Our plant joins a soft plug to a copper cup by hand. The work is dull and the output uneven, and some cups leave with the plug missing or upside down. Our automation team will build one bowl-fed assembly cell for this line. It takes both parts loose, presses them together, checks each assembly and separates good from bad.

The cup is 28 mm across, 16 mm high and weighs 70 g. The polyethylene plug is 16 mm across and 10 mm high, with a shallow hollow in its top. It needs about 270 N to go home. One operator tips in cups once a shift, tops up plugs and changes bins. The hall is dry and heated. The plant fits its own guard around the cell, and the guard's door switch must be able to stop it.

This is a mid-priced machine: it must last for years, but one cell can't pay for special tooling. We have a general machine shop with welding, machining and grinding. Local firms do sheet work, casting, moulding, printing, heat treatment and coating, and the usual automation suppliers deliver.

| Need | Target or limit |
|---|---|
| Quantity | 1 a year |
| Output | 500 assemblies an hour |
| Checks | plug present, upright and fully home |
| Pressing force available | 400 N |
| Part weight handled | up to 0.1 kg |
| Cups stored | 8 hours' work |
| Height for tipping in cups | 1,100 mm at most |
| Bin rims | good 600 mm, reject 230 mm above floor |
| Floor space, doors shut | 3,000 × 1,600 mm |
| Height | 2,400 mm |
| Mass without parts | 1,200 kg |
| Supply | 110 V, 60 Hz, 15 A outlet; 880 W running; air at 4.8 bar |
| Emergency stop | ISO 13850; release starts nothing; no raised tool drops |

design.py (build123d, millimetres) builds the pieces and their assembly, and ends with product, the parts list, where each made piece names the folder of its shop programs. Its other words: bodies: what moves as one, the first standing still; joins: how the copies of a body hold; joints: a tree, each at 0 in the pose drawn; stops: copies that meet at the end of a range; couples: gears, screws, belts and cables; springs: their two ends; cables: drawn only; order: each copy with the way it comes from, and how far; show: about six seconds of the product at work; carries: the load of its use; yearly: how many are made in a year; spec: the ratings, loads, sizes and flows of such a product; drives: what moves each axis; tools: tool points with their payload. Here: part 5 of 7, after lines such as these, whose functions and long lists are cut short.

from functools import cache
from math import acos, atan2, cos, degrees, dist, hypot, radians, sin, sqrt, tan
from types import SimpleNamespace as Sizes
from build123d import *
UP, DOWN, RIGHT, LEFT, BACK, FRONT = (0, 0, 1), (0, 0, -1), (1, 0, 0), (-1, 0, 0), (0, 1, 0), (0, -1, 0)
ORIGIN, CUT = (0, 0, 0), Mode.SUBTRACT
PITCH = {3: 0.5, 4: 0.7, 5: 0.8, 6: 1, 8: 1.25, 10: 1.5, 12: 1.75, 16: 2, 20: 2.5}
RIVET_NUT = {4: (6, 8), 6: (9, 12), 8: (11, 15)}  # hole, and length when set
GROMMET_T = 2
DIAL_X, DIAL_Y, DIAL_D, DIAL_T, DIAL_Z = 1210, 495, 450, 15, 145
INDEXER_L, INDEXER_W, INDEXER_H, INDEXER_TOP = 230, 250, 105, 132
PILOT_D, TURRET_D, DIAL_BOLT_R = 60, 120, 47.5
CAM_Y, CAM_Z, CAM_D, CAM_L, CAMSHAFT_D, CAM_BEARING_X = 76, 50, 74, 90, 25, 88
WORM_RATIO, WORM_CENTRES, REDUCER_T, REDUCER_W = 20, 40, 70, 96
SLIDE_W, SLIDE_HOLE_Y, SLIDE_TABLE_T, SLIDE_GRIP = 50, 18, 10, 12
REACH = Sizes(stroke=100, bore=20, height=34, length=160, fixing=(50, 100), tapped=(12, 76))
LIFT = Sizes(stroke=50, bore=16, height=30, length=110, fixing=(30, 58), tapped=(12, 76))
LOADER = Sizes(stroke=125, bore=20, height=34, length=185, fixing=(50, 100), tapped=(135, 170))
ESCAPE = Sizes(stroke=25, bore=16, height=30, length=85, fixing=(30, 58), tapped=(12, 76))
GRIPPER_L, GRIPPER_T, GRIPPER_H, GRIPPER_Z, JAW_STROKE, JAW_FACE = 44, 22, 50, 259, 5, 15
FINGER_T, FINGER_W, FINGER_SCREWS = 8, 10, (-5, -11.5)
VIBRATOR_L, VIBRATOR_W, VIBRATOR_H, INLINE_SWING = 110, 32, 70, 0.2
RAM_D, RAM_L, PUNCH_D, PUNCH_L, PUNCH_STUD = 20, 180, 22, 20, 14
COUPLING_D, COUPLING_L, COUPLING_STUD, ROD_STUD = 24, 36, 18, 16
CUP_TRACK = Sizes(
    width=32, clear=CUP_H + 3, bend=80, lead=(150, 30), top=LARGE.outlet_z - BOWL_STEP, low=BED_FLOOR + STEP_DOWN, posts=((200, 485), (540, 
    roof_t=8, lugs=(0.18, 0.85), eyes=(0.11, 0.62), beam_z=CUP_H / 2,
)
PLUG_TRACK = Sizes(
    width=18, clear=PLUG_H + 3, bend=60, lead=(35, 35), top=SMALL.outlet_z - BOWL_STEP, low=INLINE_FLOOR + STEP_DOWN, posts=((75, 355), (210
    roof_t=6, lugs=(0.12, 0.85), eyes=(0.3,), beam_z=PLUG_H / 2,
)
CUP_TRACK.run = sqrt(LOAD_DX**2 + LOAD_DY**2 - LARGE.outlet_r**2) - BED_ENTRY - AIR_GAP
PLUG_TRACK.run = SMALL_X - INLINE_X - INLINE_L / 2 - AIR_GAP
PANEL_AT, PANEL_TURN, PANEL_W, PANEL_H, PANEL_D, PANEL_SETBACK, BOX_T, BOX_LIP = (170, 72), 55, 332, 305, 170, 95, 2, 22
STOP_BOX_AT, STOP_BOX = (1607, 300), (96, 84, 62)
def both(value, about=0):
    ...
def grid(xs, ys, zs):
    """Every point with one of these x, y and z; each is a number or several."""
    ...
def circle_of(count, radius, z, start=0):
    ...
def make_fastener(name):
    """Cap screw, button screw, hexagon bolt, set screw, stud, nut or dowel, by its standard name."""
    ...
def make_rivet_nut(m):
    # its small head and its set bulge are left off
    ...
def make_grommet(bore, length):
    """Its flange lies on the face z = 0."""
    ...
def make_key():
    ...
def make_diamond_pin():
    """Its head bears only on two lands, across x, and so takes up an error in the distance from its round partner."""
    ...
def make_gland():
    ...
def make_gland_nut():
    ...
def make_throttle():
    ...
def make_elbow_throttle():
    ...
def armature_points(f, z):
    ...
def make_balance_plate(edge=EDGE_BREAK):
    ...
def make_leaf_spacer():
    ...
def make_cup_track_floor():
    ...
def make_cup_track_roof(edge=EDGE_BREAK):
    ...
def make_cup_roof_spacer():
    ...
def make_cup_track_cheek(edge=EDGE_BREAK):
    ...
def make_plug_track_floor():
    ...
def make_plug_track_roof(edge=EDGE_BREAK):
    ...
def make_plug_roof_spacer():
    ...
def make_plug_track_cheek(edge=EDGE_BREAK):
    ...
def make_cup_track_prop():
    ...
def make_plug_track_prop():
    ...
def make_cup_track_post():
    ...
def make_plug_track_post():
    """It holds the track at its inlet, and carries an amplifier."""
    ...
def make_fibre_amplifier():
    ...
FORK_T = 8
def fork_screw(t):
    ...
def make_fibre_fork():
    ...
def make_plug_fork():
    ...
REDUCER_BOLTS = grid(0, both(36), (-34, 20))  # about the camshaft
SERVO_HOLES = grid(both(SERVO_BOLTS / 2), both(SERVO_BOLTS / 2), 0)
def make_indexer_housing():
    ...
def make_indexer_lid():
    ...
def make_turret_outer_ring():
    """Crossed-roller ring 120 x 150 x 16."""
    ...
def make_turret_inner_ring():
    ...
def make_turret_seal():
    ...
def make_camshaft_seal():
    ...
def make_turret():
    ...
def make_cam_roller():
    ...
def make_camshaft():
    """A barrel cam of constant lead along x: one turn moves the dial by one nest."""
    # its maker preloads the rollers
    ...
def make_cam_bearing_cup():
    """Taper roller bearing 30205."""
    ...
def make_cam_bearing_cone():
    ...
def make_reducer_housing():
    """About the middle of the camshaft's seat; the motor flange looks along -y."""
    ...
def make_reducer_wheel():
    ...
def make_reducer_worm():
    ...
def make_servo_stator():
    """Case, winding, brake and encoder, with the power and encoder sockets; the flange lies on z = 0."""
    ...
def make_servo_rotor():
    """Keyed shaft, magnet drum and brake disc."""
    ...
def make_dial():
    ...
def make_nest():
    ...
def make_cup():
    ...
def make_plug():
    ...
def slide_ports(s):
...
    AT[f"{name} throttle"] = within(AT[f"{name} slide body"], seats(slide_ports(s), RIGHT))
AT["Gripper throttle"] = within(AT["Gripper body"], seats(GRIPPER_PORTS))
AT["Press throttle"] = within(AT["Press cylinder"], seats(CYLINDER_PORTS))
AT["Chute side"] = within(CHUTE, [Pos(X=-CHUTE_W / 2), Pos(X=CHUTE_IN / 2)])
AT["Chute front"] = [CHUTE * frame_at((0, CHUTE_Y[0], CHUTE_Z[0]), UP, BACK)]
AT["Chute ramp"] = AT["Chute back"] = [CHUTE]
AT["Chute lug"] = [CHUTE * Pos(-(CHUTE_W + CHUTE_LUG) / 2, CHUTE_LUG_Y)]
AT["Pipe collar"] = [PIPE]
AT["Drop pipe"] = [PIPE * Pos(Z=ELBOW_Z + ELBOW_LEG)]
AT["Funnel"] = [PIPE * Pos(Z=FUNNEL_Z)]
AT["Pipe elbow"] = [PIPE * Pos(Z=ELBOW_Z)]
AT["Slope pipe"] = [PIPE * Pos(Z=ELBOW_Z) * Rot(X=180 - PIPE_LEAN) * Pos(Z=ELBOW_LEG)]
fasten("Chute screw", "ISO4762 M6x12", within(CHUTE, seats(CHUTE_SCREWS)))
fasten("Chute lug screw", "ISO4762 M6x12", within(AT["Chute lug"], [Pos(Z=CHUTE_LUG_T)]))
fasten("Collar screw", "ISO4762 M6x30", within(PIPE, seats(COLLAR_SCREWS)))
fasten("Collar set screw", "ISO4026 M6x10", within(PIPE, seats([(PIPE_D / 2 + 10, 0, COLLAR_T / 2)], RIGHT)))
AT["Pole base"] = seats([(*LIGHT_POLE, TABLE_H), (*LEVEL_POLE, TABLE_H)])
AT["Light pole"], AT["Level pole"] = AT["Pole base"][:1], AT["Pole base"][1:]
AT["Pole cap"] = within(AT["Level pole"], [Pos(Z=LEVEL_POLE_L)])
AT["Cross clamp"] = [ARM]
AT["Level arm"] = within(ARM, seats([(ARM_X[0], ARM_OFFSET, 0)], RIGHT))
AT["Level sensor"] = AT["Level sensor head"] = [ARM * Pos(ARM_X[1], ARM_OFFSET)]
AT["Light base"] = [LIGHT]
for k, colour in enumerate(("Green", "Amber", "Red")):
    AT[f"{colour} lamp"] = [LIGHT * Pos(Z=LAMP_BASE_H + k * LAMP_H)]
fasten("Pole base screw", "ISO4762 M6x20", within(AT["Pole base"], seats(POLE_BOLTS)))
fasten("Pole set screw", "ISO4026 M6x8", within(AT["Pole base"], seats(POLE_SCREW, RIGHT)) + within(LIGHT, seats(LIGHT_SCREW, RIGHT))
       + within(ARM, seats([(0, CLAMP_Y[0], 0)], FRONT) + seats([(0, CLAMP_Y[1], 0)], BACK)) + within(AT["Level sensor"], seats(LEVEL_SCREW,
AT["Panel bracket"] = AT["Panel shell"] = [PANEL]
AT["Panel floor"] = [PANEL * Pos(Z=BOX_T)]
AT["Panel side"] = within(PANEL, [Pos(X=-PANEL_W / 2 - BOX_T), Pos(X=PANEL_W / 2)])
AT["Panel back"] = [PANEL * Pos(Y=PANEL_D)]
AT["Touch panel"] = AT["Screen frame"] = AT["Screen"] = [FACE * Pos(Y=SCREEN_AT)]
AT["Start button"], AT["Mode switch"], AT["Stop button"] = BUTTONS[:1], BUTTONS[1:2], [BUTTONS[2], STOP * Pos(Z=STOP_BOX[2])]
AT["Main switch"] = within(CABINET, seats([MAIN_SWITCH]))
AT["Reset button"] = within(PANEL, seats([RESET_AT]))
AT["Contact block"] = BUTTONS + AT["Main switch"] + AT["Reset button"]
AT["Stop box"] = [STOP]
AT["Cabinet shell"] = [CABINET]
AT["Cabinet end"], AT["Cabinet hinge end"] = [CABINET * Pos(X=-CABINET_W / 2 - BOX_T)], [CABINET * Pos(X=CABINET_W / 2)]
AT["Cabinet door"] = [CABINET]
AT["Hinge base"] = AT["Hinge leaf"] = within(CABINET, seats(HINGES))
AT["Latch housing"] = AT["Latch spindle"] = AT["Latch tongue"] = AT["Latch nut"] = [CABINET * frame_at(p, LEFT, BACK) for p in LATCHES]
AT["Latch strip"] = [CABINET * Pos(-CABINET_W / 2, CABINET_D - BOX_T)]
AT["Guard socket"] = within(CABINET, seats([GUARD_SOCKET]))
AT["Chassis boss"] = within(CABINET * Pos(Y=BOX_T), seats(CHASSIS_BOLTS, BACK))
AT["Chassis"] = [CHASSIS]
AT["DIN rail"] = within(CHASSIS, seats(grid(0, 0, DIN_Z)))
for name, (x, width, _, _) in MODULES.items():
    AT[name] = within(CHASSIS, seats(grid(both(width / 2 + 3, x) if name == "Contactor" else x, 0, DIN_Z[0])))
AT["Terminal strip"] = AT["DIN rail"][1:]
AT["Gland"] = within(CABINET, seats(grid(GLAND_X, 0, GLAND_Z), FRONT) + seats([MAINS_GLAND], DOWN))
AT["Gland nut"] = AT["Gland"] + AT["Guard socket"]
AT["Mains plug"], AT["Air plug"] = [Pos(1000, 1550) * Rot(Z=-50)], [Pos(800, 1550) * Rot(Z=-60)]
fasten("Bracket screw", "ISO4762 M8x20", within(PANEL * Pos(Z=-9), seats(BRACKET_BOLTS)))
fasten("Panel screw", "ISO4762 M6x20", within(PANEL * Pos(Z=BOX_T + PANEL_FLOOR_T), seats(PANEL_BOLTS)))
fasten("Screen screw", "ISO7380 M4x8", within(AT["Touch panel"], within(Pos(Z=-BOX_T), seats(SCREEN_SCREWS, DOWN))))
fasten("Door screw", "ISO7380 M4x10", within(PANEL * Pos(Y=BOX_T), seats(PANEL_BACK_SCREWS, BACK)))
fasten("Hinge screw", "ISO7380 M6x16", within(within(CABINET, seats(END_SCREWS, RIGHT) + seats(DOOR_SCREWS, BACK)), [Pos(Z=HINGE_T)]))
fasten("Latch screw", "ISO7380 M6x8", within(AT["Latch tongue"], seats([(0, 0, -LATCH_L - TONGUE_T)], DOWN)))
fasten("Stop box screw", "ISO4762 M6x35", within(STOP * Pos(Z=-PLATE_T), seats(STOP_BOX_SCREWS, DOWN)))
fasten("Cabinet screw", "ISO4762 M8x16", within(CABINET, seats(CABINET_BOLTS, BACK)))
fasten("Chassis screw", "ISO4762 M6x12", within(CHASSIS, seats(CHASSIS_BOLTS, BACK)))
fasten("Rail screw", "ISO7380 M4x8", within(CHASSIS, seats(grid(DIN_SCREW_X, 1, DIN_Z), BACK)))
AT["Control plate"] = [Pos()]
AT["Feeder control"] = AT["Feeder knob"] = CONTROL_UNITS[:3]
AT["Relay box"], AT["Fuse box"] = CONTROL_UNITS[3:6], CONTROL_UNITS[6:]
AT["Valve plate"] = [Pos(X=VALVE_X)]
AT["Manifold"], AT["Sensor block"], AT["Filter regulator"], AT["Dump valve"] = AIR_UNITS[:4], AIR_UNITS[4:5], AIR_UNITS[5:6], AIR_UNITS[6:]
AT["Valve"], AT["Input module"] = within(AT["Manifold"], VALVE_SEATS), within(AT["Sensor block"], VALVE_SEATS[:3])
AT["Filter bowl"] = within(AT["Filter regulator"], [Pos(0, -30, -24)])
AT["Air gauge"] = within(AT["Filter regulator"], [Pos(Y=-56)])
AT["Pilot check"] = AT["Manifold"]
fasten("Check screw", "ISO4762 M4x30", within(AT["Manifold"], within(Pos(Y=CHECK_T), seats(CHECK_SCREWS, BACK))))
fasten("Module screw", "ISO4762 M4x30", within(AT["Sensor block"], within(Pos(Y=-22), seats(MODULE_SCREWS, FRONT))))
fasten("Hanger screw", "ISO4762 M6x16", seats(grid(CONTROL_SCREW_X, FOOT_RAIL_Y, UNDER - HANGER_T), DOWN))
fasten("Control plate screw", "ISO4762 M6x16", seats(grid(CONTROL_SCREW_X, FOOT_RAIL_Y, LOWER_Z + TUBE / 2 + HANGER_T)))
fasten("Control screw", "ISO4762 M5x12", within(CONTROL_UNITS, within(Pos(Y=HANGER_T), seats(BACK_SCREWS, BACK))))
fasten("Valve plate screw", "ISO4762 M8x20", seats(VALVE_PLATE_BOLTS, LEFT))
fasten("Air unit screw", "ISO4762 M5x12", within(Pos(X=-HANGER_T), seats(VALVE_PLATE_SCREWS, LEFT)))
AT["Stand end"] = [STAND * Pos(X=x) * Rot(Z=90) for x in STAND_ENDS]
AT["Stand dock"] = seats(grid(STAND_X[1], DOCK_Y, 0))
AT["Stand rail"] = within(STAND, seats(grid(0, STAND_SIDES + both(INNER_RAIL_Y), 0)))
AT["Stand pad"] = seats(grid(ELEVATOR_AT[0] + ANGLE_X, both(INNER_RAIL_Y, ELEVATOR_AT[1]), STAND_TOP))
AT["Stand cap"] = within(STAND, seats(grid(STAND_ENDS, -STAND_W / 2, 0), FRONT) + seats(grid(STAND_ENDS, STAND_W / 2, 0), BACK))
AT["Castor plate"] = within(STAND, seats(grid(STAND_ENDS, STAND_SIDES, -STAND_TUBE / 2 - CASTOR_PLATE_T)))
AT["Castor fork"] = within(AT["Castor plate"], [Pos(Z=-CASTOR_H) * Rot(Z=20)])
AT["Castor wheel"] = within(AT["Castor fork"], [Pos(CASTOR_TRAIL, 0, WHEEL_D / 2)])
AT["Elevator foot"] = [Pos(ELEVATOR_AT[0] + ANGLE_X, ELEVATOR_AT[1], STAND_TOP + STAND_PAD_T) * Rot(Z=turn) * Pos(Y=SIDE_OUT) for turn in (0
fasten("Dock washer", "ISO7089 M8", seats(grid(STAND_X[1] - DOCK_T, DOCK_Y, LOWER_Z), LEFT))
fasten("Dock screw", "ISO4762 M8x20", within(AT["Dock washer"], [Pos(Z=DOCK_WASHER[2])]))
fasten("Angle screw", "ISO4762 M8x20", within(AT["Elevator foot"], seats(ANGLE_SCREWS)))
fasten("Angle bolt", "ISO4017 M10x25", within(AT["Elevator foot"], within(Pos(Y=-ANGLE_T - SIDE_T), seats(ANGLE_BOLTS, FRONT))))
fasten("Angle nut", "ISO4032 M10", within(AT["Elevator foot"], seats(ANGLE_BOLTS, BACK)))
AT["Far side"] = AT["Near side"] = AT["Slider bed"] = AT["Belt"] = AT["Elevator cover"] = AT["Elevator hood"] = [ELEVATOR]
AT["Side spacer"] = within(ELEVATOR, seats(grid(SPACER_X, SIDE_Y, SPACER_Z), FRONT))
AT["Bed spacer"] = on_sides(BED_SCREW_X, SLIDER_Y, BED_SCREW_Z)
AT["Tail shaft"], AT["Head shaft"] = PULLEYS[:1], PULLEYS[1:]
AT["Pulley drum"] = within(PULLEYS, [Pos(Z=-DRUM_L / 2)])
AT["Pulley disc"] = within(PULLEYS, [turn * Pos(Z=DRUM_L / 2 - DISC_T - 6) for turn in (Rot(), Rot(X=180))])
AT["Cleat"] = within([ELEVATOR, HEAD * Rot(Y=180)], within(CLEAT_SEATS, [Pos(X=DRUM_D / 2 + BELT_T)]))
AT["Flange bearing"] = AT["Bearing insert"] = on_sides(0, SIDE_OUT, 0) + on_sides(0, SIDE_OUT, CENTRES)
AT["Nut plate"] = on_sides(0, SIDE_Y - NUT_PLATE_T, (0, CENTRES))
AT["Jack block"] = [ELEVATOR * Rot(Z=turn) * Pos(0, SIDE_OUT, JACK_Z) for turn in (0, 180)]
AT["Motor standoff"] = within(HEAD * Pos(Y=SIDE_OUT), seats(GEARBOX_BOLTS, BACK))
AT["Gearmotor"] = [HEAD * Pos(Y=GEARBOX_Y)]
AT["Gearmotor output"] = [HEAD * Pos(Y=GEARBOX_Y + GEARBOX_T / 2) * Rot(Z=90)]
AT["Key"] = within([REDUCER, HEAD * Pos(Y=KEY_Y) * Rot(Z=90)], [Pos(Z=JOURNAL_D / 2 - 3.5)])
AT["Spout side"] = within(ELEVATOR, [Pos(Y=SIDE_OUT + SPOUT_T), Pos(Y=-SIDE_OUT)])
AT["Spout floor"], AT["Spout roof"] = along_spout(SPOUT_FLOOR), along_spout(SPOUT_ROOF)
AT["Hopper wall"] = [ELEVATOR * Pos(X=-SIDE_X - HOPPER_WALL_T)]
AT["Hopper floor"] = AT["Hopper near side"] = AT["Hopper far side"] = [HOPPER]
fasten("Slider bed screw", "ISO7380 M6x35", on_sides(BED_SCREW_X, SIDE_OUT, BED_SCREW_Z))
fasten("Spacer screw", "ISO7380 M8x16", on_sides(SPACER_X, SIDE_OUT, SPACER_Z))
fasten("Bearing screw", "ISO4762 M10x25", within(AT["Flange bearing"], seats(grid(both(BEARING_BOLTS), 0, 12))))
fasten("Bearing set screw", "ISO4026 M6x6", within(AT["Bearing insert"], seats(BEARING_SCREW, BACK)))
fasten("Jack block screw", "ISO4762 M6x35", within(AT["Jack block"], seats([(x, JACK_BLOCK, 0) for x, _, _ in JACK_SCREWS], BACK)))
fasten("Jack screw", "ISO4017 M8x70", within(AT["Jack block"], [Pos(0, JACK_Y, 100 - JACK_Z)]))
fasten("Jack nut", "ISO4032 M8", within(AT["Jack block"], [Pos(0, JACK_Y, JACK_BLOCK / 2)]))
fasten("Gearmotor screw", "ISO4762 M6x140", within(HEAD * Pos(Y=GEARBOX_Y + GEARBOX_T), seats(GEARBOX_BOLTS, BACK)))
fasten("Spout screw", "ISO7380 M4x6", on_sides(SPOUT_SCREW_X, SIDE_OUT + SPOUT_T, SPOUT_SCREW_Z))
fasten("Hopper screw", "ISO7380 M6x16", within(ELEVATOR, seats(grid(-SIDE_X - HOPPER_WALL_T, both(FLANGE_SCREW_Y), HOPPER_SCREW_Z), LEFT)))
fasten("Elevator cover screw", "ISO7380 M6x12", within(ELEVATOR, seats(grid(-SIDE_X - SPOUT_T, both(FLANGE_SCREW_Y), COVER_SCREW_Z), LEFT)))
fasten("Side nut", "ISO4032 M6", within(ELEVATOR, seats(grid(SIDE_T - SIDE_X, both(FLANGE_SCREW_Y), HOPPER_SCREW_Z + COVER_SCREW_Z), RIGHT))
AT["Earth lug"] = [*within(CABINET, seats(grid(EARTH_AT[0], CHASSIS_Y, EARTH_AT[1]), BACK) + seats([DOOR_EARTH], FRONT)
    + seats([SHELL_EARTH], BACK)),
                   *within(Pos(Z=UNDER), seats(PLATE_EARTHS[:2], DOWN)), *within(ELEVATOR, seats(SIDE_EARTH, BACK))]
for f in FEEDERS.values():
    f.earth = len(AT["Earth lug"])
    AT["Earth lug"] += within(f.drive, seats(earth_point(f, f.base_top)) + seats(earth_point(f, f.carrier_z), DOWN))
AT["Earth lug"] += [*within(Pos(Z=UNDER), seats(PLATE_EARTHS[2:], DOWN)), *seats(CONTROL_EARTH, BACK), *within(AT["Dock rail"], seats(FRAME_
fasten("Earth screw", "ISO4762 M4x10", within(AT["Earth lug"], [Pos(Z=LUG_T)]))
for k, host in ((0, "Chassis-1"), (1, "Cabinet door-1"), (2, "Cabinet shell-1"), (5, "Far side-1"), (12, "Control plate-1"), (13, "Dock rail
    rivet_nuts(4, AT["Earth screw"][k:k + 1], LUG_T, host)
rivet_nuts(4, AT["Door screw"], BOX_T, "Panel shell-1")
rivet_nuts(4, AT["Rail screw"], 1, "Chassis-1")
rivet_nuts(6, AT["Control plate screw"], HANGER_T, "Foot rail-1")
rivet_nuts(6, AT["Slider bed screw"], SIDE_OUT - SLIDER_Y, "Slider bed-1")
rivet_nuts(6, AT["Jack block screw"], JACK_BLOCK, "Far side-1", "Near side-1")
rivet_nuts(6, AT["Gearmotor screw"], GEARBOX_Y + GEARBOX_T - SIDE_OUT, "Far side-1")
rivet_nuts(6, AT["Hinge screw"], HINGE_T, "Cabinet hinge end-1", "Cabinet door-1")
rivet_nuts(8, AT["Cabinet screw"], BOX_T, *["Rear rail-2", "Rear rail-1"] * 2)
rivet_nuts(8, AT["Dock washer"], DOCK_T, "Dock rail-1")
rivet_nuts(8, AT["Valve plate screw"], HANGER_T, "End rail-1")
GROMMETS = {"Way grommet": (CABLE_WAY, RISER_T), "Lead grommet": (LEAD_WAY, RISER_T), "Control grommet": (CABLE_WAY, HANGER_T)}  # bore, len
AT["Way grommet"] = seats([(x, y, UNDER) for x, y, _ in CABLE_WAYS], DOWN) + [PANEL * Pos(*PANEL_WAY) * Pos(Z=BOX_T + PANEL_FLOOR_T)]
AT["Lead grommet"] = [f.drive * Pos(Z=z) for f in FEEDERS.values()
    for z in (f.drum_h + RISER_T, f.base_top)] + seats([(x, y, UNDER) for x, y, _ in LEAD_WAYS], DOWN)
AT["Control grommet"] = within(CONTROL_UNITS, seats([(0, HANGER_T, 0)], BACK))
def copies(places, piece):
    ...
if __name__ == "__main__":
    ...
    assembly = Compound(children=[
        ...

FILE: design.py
        *copies(AT["Small block screw"], make_fastener(FASTENERS["Small block screw"])),  # Small block screw
        *copies(AT["Small magnet stud"], make_fastener(FASTENERS["Small magnet stud"])),  # Small magnet stud
        *copies(AT["Small gap nut"], make_fastener(FASTENERS["Small gap nut"])),  # Small gap nut
        *copies(AT["Small armature screw"], make_fastener(FASTENERS["Small armature screw"])),  # Small armature screw
        *copies(AT["Small cover screw"], make_fastener(FASTENERS["Small cover screw"])),  # Small cover screw
        AT["Small centre screw"][0] * make_fastener(FASTENERS["Small centre screw"]),  # Small centre screw-1
        *copies(AT["Leaf spacer"], make_leaf_spacer()),  # Leaf spacer
        AT["Balance plate"][0] * make_balance_plate(),  # Balance plate-1
        AT["Cup track floor"][0] * make_cup_track_floor(),  # Cup track floor-1
        AT["Cup track roof"][0] * make_cup_track_roof(),  # Cup track roof-1
        *copies(AT["Cup roof spacer"], make_cup_roof_spacer()),  # Cup roof spacer
        *copies(AT["Cup roof screw"], make_fastener(FASTENERS["Cup roof screw"])),  # Cup roof screw
        *copies(AT["Cup track cheek"], make_cup_track_cheek()),  # Cup track cheek
        AT["Cup track prop"][0] * make_cup_track_prop(),  # Cup track prop-1
        AT["Plug track floor"][0] * make_plug_track_floor(),  # Plug track floor-1
        AT["Plug track roof"][0] * make_plug_track_roof(),  # Plug track roof-1
        *copies(AT["Plug roof spacer"], make_plug_roof_spacer()),  # Plug roof spacer
        *copies(AT["Plug roof screw"], make_fastener(FASTENERS["Plug roof screw"])),  # Plug roof screw
        *copies(AT["Plug track cheek"], make_plug_track_cheek()),  # Plug track cheek
        AT["Plug track prop"][0] * make_plug_track_prop(),  # Plug track prop-1
        AT["Cup track post"][0] * make_cup_track_post(),  # Cup track post-1
        *copies(AT["Fibre amplifier"], make_fibre_amplifier()),  # Fibre amplifier
        *copies(AT["Fibre fork"], make_fibre_fork()),  # Fibre fork
        AT["Plug fork"][0] * make_plug_fork(),  # Plug fork-1
        AT["Plug track post"][0] * make_plug_track_post(),  # Plug track post-1
        *copies(AT["Roof nut"], make_fastener(FASTENERS["Roof nut"])),  # Roof nut
        *copies(AT["Track screw"], make_fastener(FASTENERS["Track screw"])),  # Track screw
        *copies(AT["Amplifier screw"], make_fastener(FASTENERS["Amplifier screw"])),  # Amplifier screw
        *copies(AT["Fork set screw"], make_fastener(FASTENERS["Fork set screw"])),  # Fork set screw
        AT["Indexer housing"][0] * make_indexer_housing(),  # Indexer housing-1
        AT["Turret"][0] * make_turret(),  # Turret-1
        AT["Indexer lid"][0] * make_indexer_lid(),  # Indexer lid-1
        AT["Turret outer ring"][0] * make_turret_outer_ring(),  # Turret outer ring-1
        AT["Turret inner ring"][0] * make_turret_inner_ring(),  # Turret inner ring-1
        AT["Turret seal"][0] * make_turret_seal(),  # Turret seal-1
        *copies(AT["Cam roller"], make_cam_roller()),  # Cam roller
        AT["Camshaft"][0] * make_camshaft(),  # Camshaft-1
        *copies(AT["Cam bearing cup"], make_cam_bearing_cup()),  # Cam bearing cup
        *copies(AT["Cam bearing cone"], make_cam_bearing_cone()),  # Cam bearing cone
        AT["Camshaft seal"][0] * make_camshaft_seal(),  # Camshaft seal-1
        AT["Reducer housing"][0] * make_reducer_housing(),  # Reducer housing-1
        AT["Reducer wheel"][0] * make_reducer_wheel(),  # Reducer wheel-1
        AT["Reducer worm"][0] * make_reducer_worm(),  # Reducer worm-1
        AT["Servo stator"][0] * make_servo_stator(),  # Servo stator-1
        AT["Servo rotor"][0] * make_servo_rotor(),  # Servo rotor-1
        AT["Dial"][0] * make_dial(),  # Dial-1
        *copies(AT["Nest"], make_nest()),  # Nest
        *copies(AT["Cup"], make_cup()),  # Cup
        *copies(AT["Plug"], make_plug()),  # Plug
        *copies(AT["Indexer screw"], make_fastener(FASTENERS["Indexer screw"])),  # Indexer screw
        *copies(AT["Indexer dowel"], make_fastener(FASTENERS["Indexer dowel"])),  # Indexer dowel
        *copies(AT["Reducer screw"], make_fastener(FASTENERS["Reducer screw"])),  # Reducer screw
        *copies(AT["Servo screw"], make_fastener(FASTENERS["Servo screw"])),  # Servo screw
        *copies(AT["Dial screw"], make_fastener(FASTENERS["Dial screw"])),  # Dial screw
        AT["Dial dowel"][0] * make_fastener(FASTENERS["Dial dowel"]),  # Dial dowel-1
        *copies(AT["Nest screw"], make_fastener(FASTENERS["Nest screw"])),  # Nest screw
        *copies(AT["Nest dowel"], make_fastener(FASTENERS["Nest dowel"])),  # Nest dowel
        *copies(AT["Narrow foot"], make_narrow_foot()),  # Narrow foot

        AT["Bright post"][0] * make_placer_post(),  # Bright post-1
        *copies(AT["Placer post"], make_placer_post()),  # Placer post
        *copies(AT["Reach slide body"], make_reach_slide_body()),  # Reach slide body
        *copies(AT["Reach slide table"], make_reach_slide_table()),  # Reach slide table
        *copies(AT["Cross plate"], make_cross_plate()),  # Cross plate
        *copies(AT["Lift slide body"], make_lift_slide_body()),  # Lift slide body
        *copies(AT["Lift slide table"], make_lift_slide_table()),  # Lift slide table
        *copies(AT["Gripper plate"], make_gripper_plate()),  # Gripper plate
        *copies(AT["Gripper body"], make_gripper_body()),  # Gripper body
        *copies(AT["Gripper pinion"], make_gripper_pinion()),  # Gripper pinion
        *copies(AT["Gripper jaw"], make_gripper_jaw()),  # Gripper jaw
        *copies(AT["Plug finger"], make_plug_finger()),  # Plug finger
        *copies(AT["Cup finger"], make_cup_finger()),  # Cup finger
        *copies(AT["Reach screw"], make_fastener(FASTENERS["Reach screw"])),  # Reach screw
        *copies(AT["Cross plate screw"], make_fastener(FASTENERS["Cross plate screw"])),  # Cross plate screw
        *copies(AT["Lift screw"], make_fastener(FASTENERS["Lift screw"])),  # Lift screw
        *copies(AT["Gripper plate screw"], make_fastener(FASTENERS["Gripper plate screw"])),  # Gripper plate screw
        *copies(AT["Gripper screw"], make_fastener(FASTENERS["Gripper screw"])),  # Gripper screw
        *copies(AT["Finger screw"], make_fastener(FASTENERS["Finger screw"])),  # Finger screw
        *copies(AT["Wide foot"], make_wide_foot()),  # Wide foot
        AT["Loader block"][0] * make_loader_block(),  # Loader block-1
        AT["Loader slide body"][0] * make_loader_slide_body(),  # Loader slide body-1
        AT["Loader slide table"][0] * make_loader_slide_table(),  # Loader slide table-1
        AT["Pusher riser"][0] * make_pusher_riser(),  # Pusher riser-1
        AT["Pusher"][0] * make_pusher(),  # Pusher-1
        AT["Loader bed"][0] * make_loader_bed(),  # Loader bed-1
        AT["Bed stand"][0] * make_bed_stand(),  # Bed stand-1
        AT["Escapement stand"][0] * make_escapement_stand(),  # Escapement stand-1
        AT["Escapement slide body"][0] * make_escapement_slide_body(),  # Escapement slide body-1
        AT["Escapement slide table"][0] * make_escapement_slide_table(),  # Escapement slide table-1
        AT["Shuttle"][0] * make_shuttle(),  # Shuttle-1
        AT["Inline stand"][0] * make_inline_stand(),  # Inline stand-1
        AT["Vibrator base"][0] * make_vibrator_base(),  # Vibrator base-1
        AT["Vibrator top"][0] * make_vibrator_top(),  # Vibrator top-1
        AT["Inline track"][0] * make_inline_track(),  # Inline track-1
        AT["Inline roof"][0] * make_inline_roof(),  # Inline roof-1
        *copies(AT["Inline roof screw"], make_fastener(FASTENERS["Inline roof screw"])),  # Inline roof screw
        *copies(AT["Sensor post"], make_sensor_post()),  # Sensor post
        *copies(AT["Part sensor"], make_part_sensor()),  # Part sensor
        *copies(AT["Slide screw"], make_fastener(FASTENERS["Slide screw"])),  # Slide screw
        *copies(AT["Pusher screw"], make_fastener(FASTENERS["Pusher screw"])),  # Pusher screw
        *copies(AT["Bed screw"], make_fastener(FASTENERS["Bed screw"])),  # Bed screw
        *copies(AT["Shuttle screw"], make_fastener(FASTENERS["Shuttle screw"])),  # Shuttle screw
        *copies(AT["Vibrator screw"], make_fastener(FASTENERS["Vibrator screw"])),  # Vibrator screw
        *copies(AT["Inline screw"], make_fastener(FASTENERS["Inline screw"])),  # Inline screw
        *copies(AT["Sensor screw"], make_fastener(FASTENERS["Sensor screw"])),  # Sensor screw
        AT["Anvil shim"][0] * make_anvil_shim(),  # Anvil shim-1
        AT["Anvil"][0] * make_anvil(),  # Anvil-1
        AT["Press column"][0] * make_press_column(),  # Press column-1
        AT["Ram guide"][0] * make_ram_guide(),  # Ram guide-1
        AT["Ram bush"][0] * make_ram_bush(),  # Ram bush-1
        AT["Press mast"][0] * make_press_mast(),  # Press mast-1
        AT["Press cylinder"][0] * make_press_cylinder(),  # Press cylinder-1
        AT["Press rod"][0] * make_press_rod(),  # Press rod-1
        AT["Gauge flag"][0] * make_gauge_flag(),  # Gauge flag-1
        AT["Rod coupling"][0] * make_rod_coupling(),  # Rod coupling-1
        AT["Ram"][0] * make_ram(),  # Ram-1
        AT["Punch"][0] * make_punch(),  # Punch-1
        AT["Height gauge"][0] * make_height_gauge(),  # Height gauge-1
        AT["Press regulator"][0] * make_press_regulator(),  # Press regulator-1
        AT["Anvil screw"][0] * make_fastener(FASTENERS["Anvil screw"]),  # Anvil screw-1
        *copies(AT["Guide screw"], make_fastener(FASTENERS["Guide screw"])),  # Guide screw
        AT["Gauge set screw"][0] * make_fastener(FASTENERS["Gauge set screw"]),  # Gauge set screw-1
        *copies(AT["Mast screw"], make_fastener(FASTENERS["Mast screw"])),  # Mast screw
        *copies(AT["Cylinder screw"], make_fastener(FASTENERS["Cylinder screw"])),  # Cylinder screw
        *copies(AT["Regulator screw"], make_fastener(FASTENERS["Regulator screw"])),  # Regulator screw
        *copies(AT["Post screw"], make_fastener(FASTENERS["Post screw"])),  # Post screw
        *copies(AT["Foot screw"], make_fastener(FASTENERS["Foot screw"])),  # Foot screw
        *copies(AT["Foot dowel"], make_fastener(FASTENERS["Foot dowel"])),  # Foot dowel
        *copies(AT["Post dowel"], make_fastener(FASTENERS["Post dowel"])),  # Post dowel
        *copies(AT["Post diamond pin"], make_diamond_pin()),  # Post diamond pin
        *copies(AT["Stand screw"], make_fastener(FASTENERS["Stand screw"])),  # Stand screw
        *copies(AT["Reach throttle"], make_throttle()),  # Reach throttle
        *copies(AT["Lift throttle"], make_elbow_throttle()),  # Lift throttle
        *copies(AT["Loader throttle"], make_throttle()),  # Loader throttle
        *copies(AT["Escapement throttle"], make_throttle()),  # Escapement throttle
        *copies(AT["Gripper throttle"], make_throttle()),  # Gripper throttle
        *copies(AT["Press throttle"], make_throttle()),  # Press throttle
        *copies(AT["Chute side"], make_chute_side()),  # Chute side
        AT["Chute front"][0] * make_chute_front(),  # Chute front-1
        AT["Chute ramp"][0] * make_chute_ramp(),  # Chute ramp-1
        AT["Chute back"][0] * make_chute_back(),  # Chute back-1
        AT["Chute lug"][0] * make_chute_lug(),  # Chute lug-1
        AT["Pipe collar"][0] * make_pipe_collar(),  # Pipe collar-1
        AT["Drop pipe"][0] * make_drop_pipe(),  # Drop pipe-1
        AT["Funnel"][0] * make_funnel(),  # Funnel-1
        AT["Pipe elbow"][0] * make_pipe_elbow(),  # Pipe elbow-1
        AT["Slope pipe"][0] * make_slope_pipe(),  # Slope pipe-1
        *copies(AT["Chute screw"], make_fastener(FASTENERS["Chute screw"])),  # Chute screw
        AT["Chute lug screw"][0] * make_fastener(FASTENERS["Chute lug screw"]),  # Chute lug screw-1
        *copies(AT["Collar screw"], make_fastener(FASTENERS["Collar screw"])),  # Collar screw
        AT["Collar set screw"][0] * make_fastener(FASTENERS["Collar set screw"]),  # Collar set screw-1
        *copies(AT["Pole base"], make_pole_base()),  # Pole base
        AT["Light pole"][0] * make_light_pole(),  # Light pole-1
        AT["Level pole"][0] * make_level_pole(),  # Level pole-1
        AT["Pole cap"][0] * make_pole_cap(),  # Pole cap-1
        AT["Cross clamp"][0] * make_cross_clamp(),  # Cross clamp-1
        AT["Level arm"][0] * make_level_arm(),  # Level arm-1
        AT["Level sensor"][0] * make_level_sensor(),  # Level sensor-1
        AT["Level sensor head"][0] * make_level_sensor_head(),  # Level sensor head-1
        AT["Light base"][0] * make_light_base(),  # Light base-1
        AT["Green lamp"][0] * make_lamp(),  # Green lamp-1
        AT["Amber lamp"][0] * make_lamp(),  # Amber lamp-1
        AT["Red lamp"][0] * make_lamp(),  # Red lamp-1
        *copies(AT["Pole base screw"], make_fastener(FASTENERS["Pole base screw"])),  # Pole base screw
        *copies(AT["Pole set screw"], make_fastener(FASTENERS["Pole set screw"])),  # Pole set screw
        AT["Panel bracket"][0] * make_panel_bracket(),  # Panel bracket-1
        AT["Panel shell"][0] * make_panel_shell(),  # Panel shell-1
        AT["Panel floor"][0] * make_panel_floor(),  # Panel floor-1
        *copies(AT["Panel side"], make_panel_side()),  # Panel side
        AT["Panel back"][0] * make_panel_back(),  # Panel back-1
        AT["Touch panel"][0] * make_touch_panel(),  # Touch panel-1
        AT["Screen frame"][0] * make_screen_frame(),  # Screen frame-1
        AT["Screen"][0] * make_screen(),  # Screen-1
        AT["Start button"][0] * make_start_button(),  # Start button-1
        AT["Reset button"][0] * make_start_button(),  # Reset button-1
        AT["Mode switch"][0] * make_mode_switch(),  # Mode switch-1
        *copies(AT["Stop button"], make_stop_button()),  # Stop button
        AT["Main switch"][0] * make_main_switch(),  # Main switch-1
        *copies(AT["Contact block"], make_contact_block()),  # Contact block
        AT["Stop box"][0] * make_stop_box(),  # Stop box-1
        AT["Cabinet shell"][0] * make_cabinet_shell(),  # Cabinet shell-1
        AT["Cabinet end"][0] * make_cabinet_end(),  # Cabinet end-1
        AT["Cabinet hinge end"][0] * make_cabinet_hinge_end(),  # Cabinet hinge end-1
        AT["Latch strip"][0] * make_latch_strip(),  # Latch strip-1
        AT["Cabinet door"][0] * make_cabinet_door(),  # Cabinet door-1
        *copies(AT["Hinge base"], make_hinge_base()),  # Hinge base
        *copies(AT["Hinge leaf"], make_hinge_leaf()),  # Hinge leaf
        *copies(AT["Latch housing"], make_latch_housing()),  # Latch housing
        *copies(AT["Latch spindle"], make_latch_spindle()),  # Latch spindle
        *copies(AT["Latch tongue"], make_latch_tongue()),  # Latch tongue
        *copies(AT["Latch nut"], make_latch_nut()),  # Latch nut
        *copies(AT["Hinge screw"], make_fastener(FASTENERS["Hinge screw"])),  # Hinge screw
        *copies(AT["Latch screw"], make_fastener(FASTENERS["Latch screw"])),  # Latch screw
        AT["Guard socket"][0] * make_guard_socket(),  # Guard socket-1
        *copies(AT["Chassis boss"], make_chassis_boss()),  # Chassis boss
        AT["Chassis"][0] * make_chassis(),  # Chassis-1
        *copies(AT["DIN rail"], make_din_rail()),  # DIN rail
        AT["Breaker"][0] * make_breaker(),  # Breaker-1
        AT["Power supply"][0] * make_power_supply(),  # Power supply-1
        AT["Safety relay"][0] * make_safety_relay(),  # Safety relay-1
        *copies(AT["Contactor"], make_contactor()),  # Contactor
        AT["Controller"][0] * make_controller(),  # Controller-1
        AT["Servo drive"][0] * make_servo_drive(),  # Servo drive-1
        AT["Inverter"][0] * make_inverter(),  # Inverter-1
        AT["Terminal strip"][0] * make_terminal_strip(),  # Terminal strip-1
        *copies(AT["Gland"], make_gland()),  # Gland
        *copies(AT["Gland nut"], make_gland_nut()),  # Gland nut
        AT["Mains plug"][0] * make_mains_plug(),  # Mains plug-1
        AT["Air plug"][0] * make_air_plug(),  # Air plug-1
        *copies(AT["Bracket screw"], make_fastener(FASTENERS["Bracket screw"])),  # Bracket screw
        *copies(AT["Panel screw"], make_fastener(FASTENERS["Panel screw"])),  # Panel screw
        *copies(AT["Screen screw"], make_fastener(FASTENERS["Screen screw"])),  # Screen screw
        *copies(AT["Door screw"], make_fastener(FASTENERS["Door screw"])),  # Door screw
        *copies(AT["Stop box screw"], make_fastener(FASTENERS["Stop box screw"])),  # Stop box screw
        *copies(AT["Cabinet screw"], make_fastener(FASTENERS["Cabinet screw"])),  # Cabinet screw
        *copies(AT["Chassis screw"], make_fastener(FASTENERS["Chassis screw"])),  # Chassis screw
        *copies(AT["Rail screw"], make_fastener(FASTENERS["Rail screw"])),  # Rail screw
        AT["Control plate"][0] * make_control_plate(),  # Control plate-1
        *copies(AT["Feeder control"], make_feeder_control()),  # Feeder control
        *copies(AT["Feeder knob"], make_feeder_knob()),  # Feeder knob
        *copies(AT["Relay box"], make_relay_box()),  # Relay box
        AT["Fuse box"][0] * make_fuse_box(),  # Fuse box-1
        AT["Valve plate"][0] * make_valve_plate(),  # Valve plate-1
        *copies(AT["Manifold"], make_manifold()),  # Manifold
        AT["Sensor block"][0] * make_sensor_block(),  # Sensor block-1
        AT["Filter regulator"][0] * make_filter_regulator(),  # Filter regulator-1
        AT["Dump valve"][0] * make_dump_valve(),  # Dump valve-1
        *copies(AT["Valve"], make_valve()),  # Valve
        *copies(AT["Input module"], make_input_module()),  # Input module
        AT["Filter bowl"][0] * make_filter_bowl(),  # Filter bowl-1
        AT["Air gauge"][0] * make_air_gauge(),  # Air gauge-1
        *copies(AT["Pilot check"], make_pilot_check()),  # Pilot check
        *copies(AT["Check screw"], make_fastener(FASTENERS["Check screw"])),  # Check screw
        *copies(AT["Module screw"], make_fastener(FASTENERS["Module screw"])),  # Module screw
        *copies(AT["Hanger screw"], make_fastener(FASTENERS["Hanger screw"])),  # Hanger screw
        *copies(AT["Control plate screw"], make_fastener(FASTENERS["Control plate screw"])),  # Control plate screw
        *copies(AT["Control screw"], make_fastener(FASTENERS["Control screw"])),  # Control screw
        *copies(AT["Valve plate screw"], make_fastener(FASTENERS["Valve plate screw"])),  # Valve plate screw
        *copies(AT["Air unit screw"], make_fastener(FASTENERS["Air unit screw"])),  # Air unit screw

        *copies(AT["Stand end"], make_stand_end()),  # Stand end
        *copies(AT["Stand dock"], make_stand_dock()),  # Stand dock
        *copies(AT["Dock washer"], make_dock_washer()),  # Dock washer
        *copies(AT["Stand rail"], make_stand_rail()),  # Stand rail
        *copies(AT["Stand pad"], make_stand_pad()),  # Stand pad
        *copies(AT["Stand cap"], make_stand_cap()),  # Stand cap
        *copies(AT["Castor plate"], make_castor_plate()),  # Castor plate
        *copies(AT["Castor fork"], make_castor_fork()),  # Castor fork
        *copies(AT["Castor wheel"], make_castor_wheel()),  # Castor wheel
        *copies(AT["Elevator foot"], make_elevator_foot()),  # Elevator foot
        *copies(AT["Dock screw"], make_fastener(FASTENERS["Dock screw"])),  # Dock screw
        *copies(AT["Angle screw"], make_fastener(FASTENERS["Angle screw"])),  # Angle screw
        *copies(AT["Angle bolt"], make_fastener(FASTENERS["Angle bolt"])),  # Angle bolt
        *copies(AT["Angle nut"], make_fastener(FASTENERS["Angle nut"])),  # Angle nut
        AT["Far side"][0] * make_far_side(),  # Far side-1
        AT["Near side"][0] * make_near_side(),  # Near side-1
        AT["Slider bed"][0] * make_slider_bed(),  # Slider bed-1
        AT["Belt"][0] * make_belt(),  # Belt-1
        AT["Elevator cover"][0] * make_elevator_cover(),  # Elevator cover-1
        AT["Elevator hood"][0] * make_elevator_hood(),  # Elevator hood-1
        *copies(AT["Side spacer"], make_side_spacer()),  # Side spacer
        *copies(AT["Bed spacer"], make_bed_spacer()),  # Bed spacer
        AT["Tail shaft"][0] * make_tail_shaft(),  # Tail shaft-1
        AT["Head shaft"][0] * make_head_shaft(),  # Head shaft-1
        *copies(AT["Pulley drum"], make_pulley_drum()),  # Pulley drum
        *copies(AT["Pulley disc"], make_pulley_disc()),  # Pulley disc
        *copies(AT["Cleat"], make_cleat()),  # Cleat
        *copies(AT["Flange bearing"], make_flange_bearing()),  # Flange bearing
        *copies(AT["Bearing insert"], make_bearing_insert()),  # Bearing insert
        *copies(AT["Nut plate"], make_nut_plate()),  # Nut plate
        *copies(AT["Jack block"], make_jack_block()),  # Jack block
        *copies(AT["Motor standoff"], make_motor_standoff()),  # Motor standoff
        AT["Gearmotor"][0] * make_gearmotor(),  # Gearmotor-1
        AT["Gearmotor output"][0] * make_gearmotor_output(),  # Gearmotor output-1
        *copies(AT["Key"], make_key()),  # Key
        *copies(AT["Spout side"], make_spout_side()),  # Spout side
        AT["Spout floor"][0] * make_spout_floor(),  # Spout floor-1
        AT["Spout roof"][0] * make_spout_roof(),  # Spout roof-1
        AT["Hopper wall"][0] * make_hopper_wall(),  # Hopper wall-1
        AT["Hopper floor"][0] * make_hopper_floor(),  # Hopper floor-1
        AT["Hopper near side"][0] * make_hopper_near_side(),  # Hopper near side-1
        AT["Hopper far side"][0] * make_hopper_far_side(),  # Hopper far side-1
        *copies(AT["Slider bed screw"], make_fastener(FASTENERS["Slider bed screw"])),  # Slider bed screw
        *copies(AT["Spacer screw"], make_fastener(FASTENERS["Spacer screw"])),  # Spacer screw
        *copies(AT["Bearing screw"], make_fastener(FASTENERS["Bearing screw"])),  # Bearing screw
        *copies(AT["Bearing set screw"], make_fastener(FASTENERS["Bearing set screw"])),  # Bearing set screw
        *copies(AT["Jack block screw"], make_fastener(FASTENERS["Jack block screw"])),  # Jack block screw
        *copies(AT["Jack screw"], make_fastener(FASTENERS["Jack screw"])),  # Jack screw
        *copies(AT["Jack nut"], make_fastener(FASTENERS["Jack nut"])),  # Jack nut
        *copies(AT["Gearmotor screw"], make_fastener(FASTENERS["Gearmotor screw"])),  # Gearmotor screw
        *copies(AT["Spout screw"], make_fastener(FASTENERS["Spout screw"])),  # Spout screw
        *copies(AT["Hopper screw"], make_fastener(FASTENERS["Hopper screw"])),  # Hopper screw
        *copies(AT["Elevator cover screw"], make_fastener(FASTENERS["Elevator cover screw"])),  # Elevator cover screw
        *copies(AT["Side nut"], make_fastener(FASTENERS["Side nut"])),  # Side nut
        *copies(AT["Earth lug"], make_earth_lug()),  # Earth lug
        *copies(AT["Earth screw"], make_fastener(FASTENERS["Earth screw"])),  # Earth screw
        *copies(AT["Rivet nut M4"], make_rivet_nut(4)),  # Rivet nut M4
        *copies(AT["Rivet nut M6"], make_rivet_nut(6)),  # Rivet nut M6
        *copies(AT["Rivet nut M8"], make_rivet_nut(8)),  # Rivet nut M8
        *copies(AT["Way grommet"], make_grommet(*GROMMETS["Way grommet"])),  # Way grommet
        *copies(AT["Lead grommet"], make_grommet(*GROMMETS["Lead grommet"])),  # Lead grommet
        *copies(AT["Control grommet"], make_grommet(*GROMMETS["Control grommet"])),  # Control grommet
    ])

# ---------------------------------------------------------------- pieces


def each(*names, share=(0, 1)):
    """The copies of these pieces; share (k, n) takes the k-th of n equal lots of each."""
    k, n = share
    return [f"{name}-{i + 1}" for name in names for i in range(k * len(AT[name]) // n, (k + 1) * len(AT[name]) // n)]


def sized(*names):
    return [f"{size} {name}" for size in FEEDERS for name in names]


def made(material, finish, *names, **more):
    return {name: {"folder": name.lower().replace(" ", "_"), "material": material, "finish": finish, **more} for name in names}


def threads(d, points, way, depth, pitch=None, male=False):
    """Threads that run from these points into the face that looks along way."""
    return [{"male": male, "d": d, "pitch": pitch or PITCH[d], "from": list(p), "to": [v - depth * w for v, w in zip(p, way)]} for p in points]


def bought(unit, *parts):
    """A bought unit; each part is (name, material, finish, grams) and perhaps its threads."""
    return {name: {"bought": unit, "material": material, "finish": finish, "grams": grams, **({"threads": cut[0]} if cut else {})}
        for name, material, finish, grams, *cut in parts}


STEEL, SHEET, STAINLESS, ALUMINIUM, TOOL_STEEL, C45, IRON, BEARING = ("mild steel S235", "steel DC01", "stainless steel 304", "aluminium 6061-T6",
    "tool steel O1", "steel C45", "cast iron", "bearing steel 100Cr6")
TEAL, BLACK, ANODISED, BLACKENED, BRIGHT, POLISHED = "#7d998b paint", "#1d1b17 paint", "black anodised", "blackened steel", "aluminium", "polished stainless steel"
WHITE, GREY, DARK = "white plastic", "#b4b2a8 paint", "black plastic"
BARREL = threads(22, [(0, 0, -BOX_T)], UP, 20, 1, True)
BACK_THREADS = threads(5, BACK_SCREWS, BACK, 10)
THROTTLES = [name for name in AT if name.endswith("throttle")]
BOWL = ("bowl floor", "bowl hub", "bowl cone", "spiral", "bowl wall", "selector", "lead fence", "exit fence", "pan floor", "pan end", "pan wall")
INDEXER = bought(
    "barrel-cam indexing gearbox 8:1, 157 roller circle, 30 arcsec, oil bath",
    ("Indexer housing", IRON, "#33343a paint", 15500, threads(6, [(-INDEXER_L / 2, CAM_Y + y, CAM_Z + z) for _, y, z in REDUCER_BOLTS], LEFT, 12)),
    ("Indexer lid", IRON, "#33343a paint", 4000), ("Turret", C45, "steel", 5700, threads(8, circle_of(6, DIAL_BOLT_R, DIAL_Z), UP, 18)),
    ("Turret outer ring", BEARING, "steel", 370), ("Turret inner ring", BEARING, "steel", 400), ("Turret seal", "rubber NBR", "black rubber", 25),
    ("Cam roller", BEARING, "steel", 28), ("Camshaft", "case-hardening steel 16MnCr5", "steel", 3400), ("Cam bearing cup", BEARING, "steel", 60),
    ("Cam bearing cone", BEARING, "steel", 100), ("Camshaft seal", "rubber NBR", "black rubber", 6))

PIECES = {
    **made(STEEL, TEAL, "Leg", "Front rail", "Rear rail", "Foot rail", "Short rail", "Dock rail", "End rail", "Foot plate", "Plate pad", "Stand rail", "Stand pad",
        "Stand end",
           "Stand dock", "Stand cap", "Castor plate", "Elevator foot", "Panel floor"),
    **made(SHEET, TEAL, "Panel shell", "Panel side", "Panel back"),
    **made(SHEET, "#2c4140 paint", "Cabinet shell", "Cabinet end", "Cabinet hinge end", "Latch strip", "Cabinet door"),
    **made(STEEL, "#2c4140 paint", "Chassis boss"),
    **made(STEEL, "#77746a phosphated", "Top plate"),
    **made(STEEL, "#5b5b59 paint", *sized("riser drum", "riser plate")),
    **made(STEEL, BLACK, "Near side", "Far side", "Elevator cover", "Elevator hood", "Control plate", "Valve plate"),
    **made(STEEL, BLACKENED, *sized("spring block", "spring clamp"), "Leaf spacer", "Nut plate", "Jack block", "Pulley drum", "Pulley disc", "Tail shaft",
        "Head shaft", "Gauge flag"),
    **made("galvanised steel DX51D", "zinc steel", "Chassis"),
    **made(IRON, BLACK, *sized("base")),
    **made("spring steel", BLACKENED, *sized("leaf spring")),
    **made(STAINLESS, POLISHED, *sized("drive cover", *BOWL), "Balance plate", "Inline roof",
        *[f"{kind} track {name}" for kind in TRACKS for name in ("floor", "roof", "cheek")]),
    **made(STAINLESS, "stainless steel", "Chute side", "Chute front", "Chute ramp", "Chute back", "Chute lug", "Spout side", "Spout floor", "Spout roof",
        "Slider bed"),
    **made(STEEL, "#6a6652 paint", "Hopper wall", "Hopper floor", "Hopper near side", "Hopper far side"),
    **made(ALUMINIUM, ANODISED, "Dial", "Narrow foot", "Wide foot", "Placer post", "Cross plate", "Loader block", "Press column", "Press mast",
        "Cup track post",
           "Cup track prop", "Plug track post", "Plug track prop", "Bed stand", "Sensor post", "Pipe collar", "Cross clamp", "Pole base", "Panel bracket"),
    **made(ALUMINIUM, BRIGHT, *sized("carrier"), "Gripper plate", "Pusher riser", "Escapement stand", "Inline stand", "Ram guide", "Side spacer", "Bed spacer",
        "Motor standoff", "Cup roof spacer", "Plug roof spacer"),
    **made("alloy steel 42CrMo4", "nickel", "Light pole", "Level pole", "Level arm"),
    **made(ALUMINIUM, BRIGHT, "Bright post", folder="placer_post"),
    **made("phosphor bronze", "bronze", "Nest", "Ram bush"),
    **made(TOOL_STEEL, "steel", "Loader bed", "Pusher", "Shuttle", "Inline track"),
    **made(C45, BLACKENED, "Anvil", "Cup finger", "Plug finger"),
    **made(C45, "steel", "Ram", threads=threads(10, [ORIGIN], DOWN, 18) + threads(10, [(0, 0, RAM_L)], UP, 18)),
    **made(C45, "steel", "Punch", threads=threads(10, [(0, 0, PUNCH_STUD)], UP, PUNCH_STUD - 3, male=True)),
    **made("PVC", WHITE, "Drop pipe", "Slope pipe", "Funnel"),
    **{name: {"bought": standard} for name, standard in FASTENERS.items()},
    **INDEXER,
    **bought("worm reducer size 40, 20:1, hollow shaft 20, servo flange 60",
             ("Reducer housing", ALUMINIUM, "#33343a paint", 1600, threads(5, [(x, -REDUCER_W / 2, WORM_CENTRES + z) for x, z, _ in SERVO_HOLES], FRONT, 8)),
             ("Reducer wheel", "phosphor bronze", "bronze", 650), ("Reducer worm", C45, "steel", 180)),
    **bought("AC servo motor 110 V 200 W, 0.64 N m, 3000 rpm, 24 V brake, absolute encoder", ("Servo stator", ALUMINIUM, BLACK, 1050),
        ("Servo rotor", C45, "steel", 380)),
    **bought("helical-worm geared motor 250 W, 60:1, 29 rpm, hollow shaft 20", ("Gearmotor", ALUMINIUM, BLACK, 7400), ("Gearmotor output", C45, "steel", 700)),
    **bought("flange bearing UCFL204, sealed", ("Flange bearing", IRON, BLACK, 330),
        ("Bearing insert", BEARING, "steel", 150, threads(6, BEARING_SCREW, BACK, 6))),
    **bought("cleated urethane belt 192 x 3680, two guide ribs, hinge laced", ("Belt", "TPU", "#ece9dc plastic", 2700), ("Cleat", "TPU", DARK, 46)),
    **bought("parallel key DIN 6885 A 6 x 6 x 40", ("Key", C45, "steel", 11)),
    **bought("diamond locating pin 8 x 30, shank m6, hardened", ("Post diamond pin", BEARING, "steel", 10)),
    **bought("heavy-duty swivel castor 75, 300 kg, with brake and M12 stem", ("Castor fork", STEEL, "zinc steel", 420,
        threads(12, [(0, 0, CASTOR_H)], DOWN, CASTOR_STEM, male=True)), ("Castor wheel", "PA6", DARK, 140)),
    **bought("levelling foot 80, M20, yellow zinc", ("Levelling foot", STEEL, "brass", 620, threads(20, [(0, 0, 90)], UP, 70, male=True))),
    **bought("parallel air gripper, cylinder bore 16, rack and pinion, 10 stroke, with switches",
             ("Gripper body", ALUMINIUM, BRIGHT, 115, threads(5, GRIPPER_PORTS, UP, 6)),
                 ("Gripper jaw", C45, "steel", 18, threads(3, grid(JAW_FACE, 0, FINGER_SCREWS), RIGHT, 6)),
             ("Gripper pinion", C45, "steel", 3)),
    **bought("air cylinder, bore 40, stroke 50, cushioned, with switches",
             ("Press cylinder", ALUMINIUM, ANODISED, 850, threads(6, CYLINDER_BOLTS, RIGHT, 14) + threads(5, CYLINDER_PORTS, UP, 6)),
             ("Press rod", C45, "chrome", 350, threads(10, [(0, 0, ROD_END)], UP, ROD_STUD, male=True))),
    **bought("floating rod coupling M10, offset 1, 5 degrees, 2.5 kN", ("Rod coupling", C45, BLACKENED, 90,
        threads(10, [ORIGIN], UP, COUPLING_STUD, male=True) + threads(10, [(0, 0, COUPLING_L)], UP, ROD_STUD + 3))),
    **bought("inline vibrator, electromagnet 110 V 15 W with armature", ("Vibrator base", STEEL, "#e4e1d4 paint", 1100),
        ("Vibrator top", ALUMINIUM, BRIGHT, 150, threads(4, [(x, y, VIBRATOR_H) for x, y, _ in INLINE_SCREWS], UP, 10))),
    **bought("exhaust throttle M5, push-in 4", *[(name, "brass C360", "brass", 7, threads(5, [ORIGIN], UP, 4, male=True)) for name in THROTTLES]),
    **bought("miniature air regulator M5 with reverse-flow check", ("Press regulator", "PA6", WHITE, 70)),
    **bought("photoelectric sensor 24 V, background suppression", ("Part sensor", "ABS", "#d8d5c8 plastic", 20)),
    **bought("fibre-optic amplifier 24 V", ("Fibre amplifier", "ABS", "#d8d5c8 plastic", 35)),
    **bought("fibre-optic fork 36", ("Fibre fork", ALUMINIUM, ANODISED, 47, threads(4, fork_screw(CUP_TRACK), BACK, FORK_T))),

    **bought("fibre-optic fork 22", ("Plug fork", ALUMINIUM, ANODISED, 37, threads(4, fork_screw(PLUG_TRACK), BACK, FORK_T))),
    **bought("analogue inductive sensor, smooth barrel 8 x 50, 24 V, 0 to 4 mm, 0.01 mm", ("Height gauge", "brass C360", "nickel", 15)),
    **bought("ultrasonic bowl level sensor 24 V", ("Level sensor", ALUMINIUM, "#4b4a52 paint", 240, threads(6, LEVEL_SCREW, BACK, 8)),
        ("Level sensor head", "ABS", WHITE, 50)),
    **bought("stack light 24 V 3 W, three tiers", ("Light base", ALUMINIUM, DARK, 110, threads(6, LIGHT_SCREW, RIGHT, 8)),
        ("Green lamp", "PC", "#14493a plastic", 60),
             ("Amber lamp", "PC", "#d8501c plastic", 60), ("Red lamp", "PC", "#8e1510 plastic", 60)),
    **bought("touch panel 6 inch, 24 V 8 W", ("Touch panel", "ABS", "#e6e3d8 plastic", 750, threads(4, SCREEN_SCREWS, DOWN, 8)),
        ("Screen frame", "ABS", "#55565c plastic", 15), ("Screen", "PC", "#dff0f6 plastic", 40)),
    **bought("push button 22, green", ("Start button", "PA6", "#7fb58c plastic", 20, BARREL)),
    **bought("illuminated push button 22, amber", ("Reset button", "PA6", "#e0521c plastic", 20, BARREL)),
    **bought("selector switch 22", ("Mode switch", "PA6", "chrome", 25, BARREL)),
    **bought("emergency stop button 22, mushroom 40, twist release", ("Stop button", "PA6", "#d8402a plastic", 35, BARREL)),
    **bought("main switch handle 22, lockable", ("Main switch", "PA6", "#d8402a plastic", 55, BARREL)),
    **bought("two-pole contact block 250 V 16 A with ring nut", ("Contact block", "PA6", DARK, 40, threads(22, [(0, 0, -BOX_T)], UP, 23, 1))),
    **bought("stop button enclosure with two opening contacts",
        ("Stop box", "PC", "#e6e3d8 plastic", 300, threads(6, STOP_BOX_SCREWS, DOWN, 14) + threads(22, [(0, 0, STOP_BOX[2])], UP, 25, 1))),
    **bought("variable transformer feeder control 110 V 3 A, half wave", ("Feeder control", STEEL, GREY, 4200, BACK_THREADS),
        ("Feeder knob", "bakelite", DARK, 50)),
    **bought("solid-state relay 110 V 5 A in a box", ("Relay box", ALUMINIUM, GREY, 350, BACK_THREADS)),
    **bought("fuse box 110 V, three ways of 3 A", ("Fuse box", "PC", "#e6e3d8 plastic", 400, BACK_THREADS)),
    **bought("valve manifold, four 5/2 solenoid valves 24 V 1 W", ("Manifold", ALUMINIUM, ANODISED, 650, threads(5, MANIFOLD_SCREWS, BACK, 10)
        + threads(4, CHECK_SCREWS, BACK, 10)),
        ("Valve", "PA6", "#d8d5c8 plastic", 50)),
    **bought("fieldbus sensor block 24 V, 32 switching and 2 analogue inputs",
        ("Sensor block", "PA6", DARK, 350, threads(5, MANIFOLD_SCREWS, BACK, 10) + threads(4, MODULE_SCREWS, FRONT, 10)),
             ("Input module", "PA6", "#d8d5c8 plastic", 35)),
    **bought("filter regulator 1/4 NPT with gauge", ("Filter regulator", ALUMINIUM, BLACK, 380, BACK_THREADS), ("Filter bowl", "PA6", "#d8d5c8 plastic", 70),
        ("Air gauge", "ABS", WHITE, 35)),
    **bought("soft-start and dump valve 1/4 NPT 24 V 2 W with pressure switch", ("Dump valve", ALUMINIUM, GREY, 350, BACK_THREADS)),
    **bought("double pilot-operated check valve with manual release, push-in 4", ("Pilot check", ALUMINIUM, ANODISED, 50)),
    **bought("top-hat rail EN 60715, 35 x 7.5 x 1000", ("DIN rail", SHEET, "zinc steel", 370)),
    **bought("circuit breaker 110 V 15 A, two poles", ("Breaker", "PA6", WHITE, 220)),
    **bought("power supply 110 V to 24 V 5 A", ("Power supply", ALUMINIUM, BRIGHT, 620)),
    **bought("two-channel safety relay 24 V, monitored manual reset, contactor feedback", ("Safety relay", "PA6", "yellow plastic", 250)),
    **bought("contactor 12 A, coil 24 V, with mirror contact", ("Contactor", "PA6", "grey plastic", 350)),
    **bought("programmable controller 24 V, 48 inputs, 32 outputs, fieldbus master", ("Controller", "PC", "dark grey plastic", 950)),
    **bought("servo drive 110 V 200 W, 8 A peak, brake output", ("Servo drive", "PC", DARK, 1000)),
    **bought("inverter 110 V 400 W", ("Inverter", "PC", "grey plastic", 900)),
    **bought("terminal strip, 150 ways, with earth terminals, 2 A fuse terminals and end clamps", ("Terminal strip", "PA6", "grey plastic", 1600)),
    **bought("cable gland M16 x 1.5, cable 5 to 10", ("Gland", "PA6", DARK, 8, threads(16, [ORIGIN], UP, 8, 1.5, True))),
    **bought("lock nut M16 x 1.5", ("Gland nut", "PA6", DARK, 1, threads(16, [(0, 0, -BOX_T)], UP, 4, 1.5))),
    **bought("enclosure hinge 60 with a stop at 110 degrees", ("Hinge base", STAINLESS, "stainless steel", 130), ("Hinge leaf", STAINLESS, "stainless steel", 95)),
    **bought("quarter-turn latch 22, square key 8, with friction spring",
             ("Latch housing", "zinc", "chrome", 35, threads(22, [(0, 0, -BOX_T)], UP, 15, 1.5, True)),
             ("Latch spindle", "zinc", "chrome", 16, threads(6, [(0, 0, 0.2 - LATCH_L - TONGUE_T)], DOWN, 10.8)), ("Latch tongue", STEEL, "zinc steel", 20)),
    **bought("lock nut M22 x 1.5", ("Latch nut", STEEL, "zinc steel", 10, threads(22, [(0, 0, -BOX_T)], UP, 5, 1.5))),
    **bought("panel socket M12, four poles, thread M16 x 1.5, with bridging plug", ("Guard socket", "brass C360", "nickel", 30,
        threads(16, [ORIGIN], UP, 8, 1.5, True))),
    **bought("earth ring lug M4 with toothed lock washer", ("Earth lug", "copper", "nickel", 3)),
    **bought("laminated peel shim 30 x 11 x 1, leaves of 0.05", ("Anvil shim", STAINLESS, "stainless steel", 5)),
    **bought("ribbed tube cap 20 x 5", ("Pole cap", "LDPE", DARK, 2)),
    **bought("mains plug NEMA 5-15, 125 V 15 A", ("Mains plug", "PVC", DARK, 40)),
    **bought("air plug ISO 6150 B, 1/4", ("Air plug", "brass C360", "brass", 55)),
    **bought("PVC elbow 2 inch, 22.5 degrees", ("Pipe elbow", "PVC", WHITE, 120)),
    "Cup": {"bought": "workpiece, cup 28 x 16", "material": "copper", "finish": "copper", "grams": 70, "prop": True},
    "Plug": {"bought": "workpiece, plug 16 x 10", "material": "LDPE", "finish": "#d8b84a plastic", "grams": 1.7, "prop": True},
}
for (size, f), watts, grams in zip(FEEDERS.items(), (160, 40), ((6000, 680, 110, 58, 7), (1400, 130, 45, 16, 2))):
    PIECES |= bought(f"feeder electromagnet 110 V 60 Hz {watts} VA with armature", (f"{size} magnet", STEEL, "#3a3d44 paint", grams[0]),
                     (f"{size} armature", STEEL, "steel", grams[1], threads(f.block_m, armature_points(f, 0), UP, f.armature_t - 2)))
    PIECES |= bought(f"rubber mount {f.mount_d} x {f.mount_h}, M{f.mount_m}, 45 Shore", (f"{size} rubber mount", "rubber NR", "black rubber", grams[2],
                     threads(f.mount_m, [ORIGIN], UP, 15, male=True) + threads(f.mount_m, [(0, 0, f.mount_h)], UP, 12)))
    PIECES |= bought(f"serrated flange bolt M{f.bolt_m} x {f.bolt_l}, class 10.9", (f"{size} spring bolt", "bolt steel 23MnB4", "zinc steel", grams[3],
                     threads(f.bolt_m, [ORIGIN], UP, f.bolt_l, male=True)))
    PIECES |= bought(f"wedge-locking washer M{f.centre_m}", (f"{size} centre washer", C45, "zinc steel", grams[4]))
for m in RIVET_NUT:
    PIECES |= bought(f"knurled rivet nut M{m}, small head", (f"Rivet nut M{m}", STEEL, "zinc steel", m - 3, threads(m, [ORIGIN], UP, RIVET_NUT[m][1])))
for name, (bore, length) in GROMMETS.items():
    PIECES |= bought(f"flanged rubber sleeve {bore} x {bore + 2 * GROMMET_T} x {length}", (name, "rubber EPDM", "black rubber", 3))
for name, s in (("Reach", REACH), ("Lift", LIFT), ("Loader", LOADER), ("Escapement", ESCAPE)):
    PIECES |= bought(f"air slide table, cylinder bore {s.bore}, stroke {s.stroke}, with cushioned stroke adjusters and two end switches",
                     (f"{name} slide body", ALUMINIUM, BRIGHT, round(2.6 * s.length), threads(5, slide_ports(s), RIGHT, 6)),
                     (f"{name} slide table", ALUMINIUM, ANODISED if s is REACH else "steel", round(1.7 * s.length),
                         threads(5, grid(s.tapped, both(SLIDE_HOLE_Y), s.height), UP, 9)))

# ---------------------------------------------------------------- joins


def joined(how, first, *others):
    return [[first, other, how] for other in others]


def paired(how, firsts, seconds):
    return [[a, b, how] for a, b in zip(firsts, seconds)]


# Frames and pulleys: MIG fillets. Bowls, tracks, chutes, hopper and boxes: TIG, stitched.
# Each thread on the feeders, tracks, dial, slides, ram and elevator that has no lock washer or lock nut takes threadlocker
JOINS = [
    *joined("weld", "Short rail-1", "Leg-1", "Leg-2"), *joined("weld", "Dock rail-1", "Leg-1", "Leg-2", "Foot rail-1"),
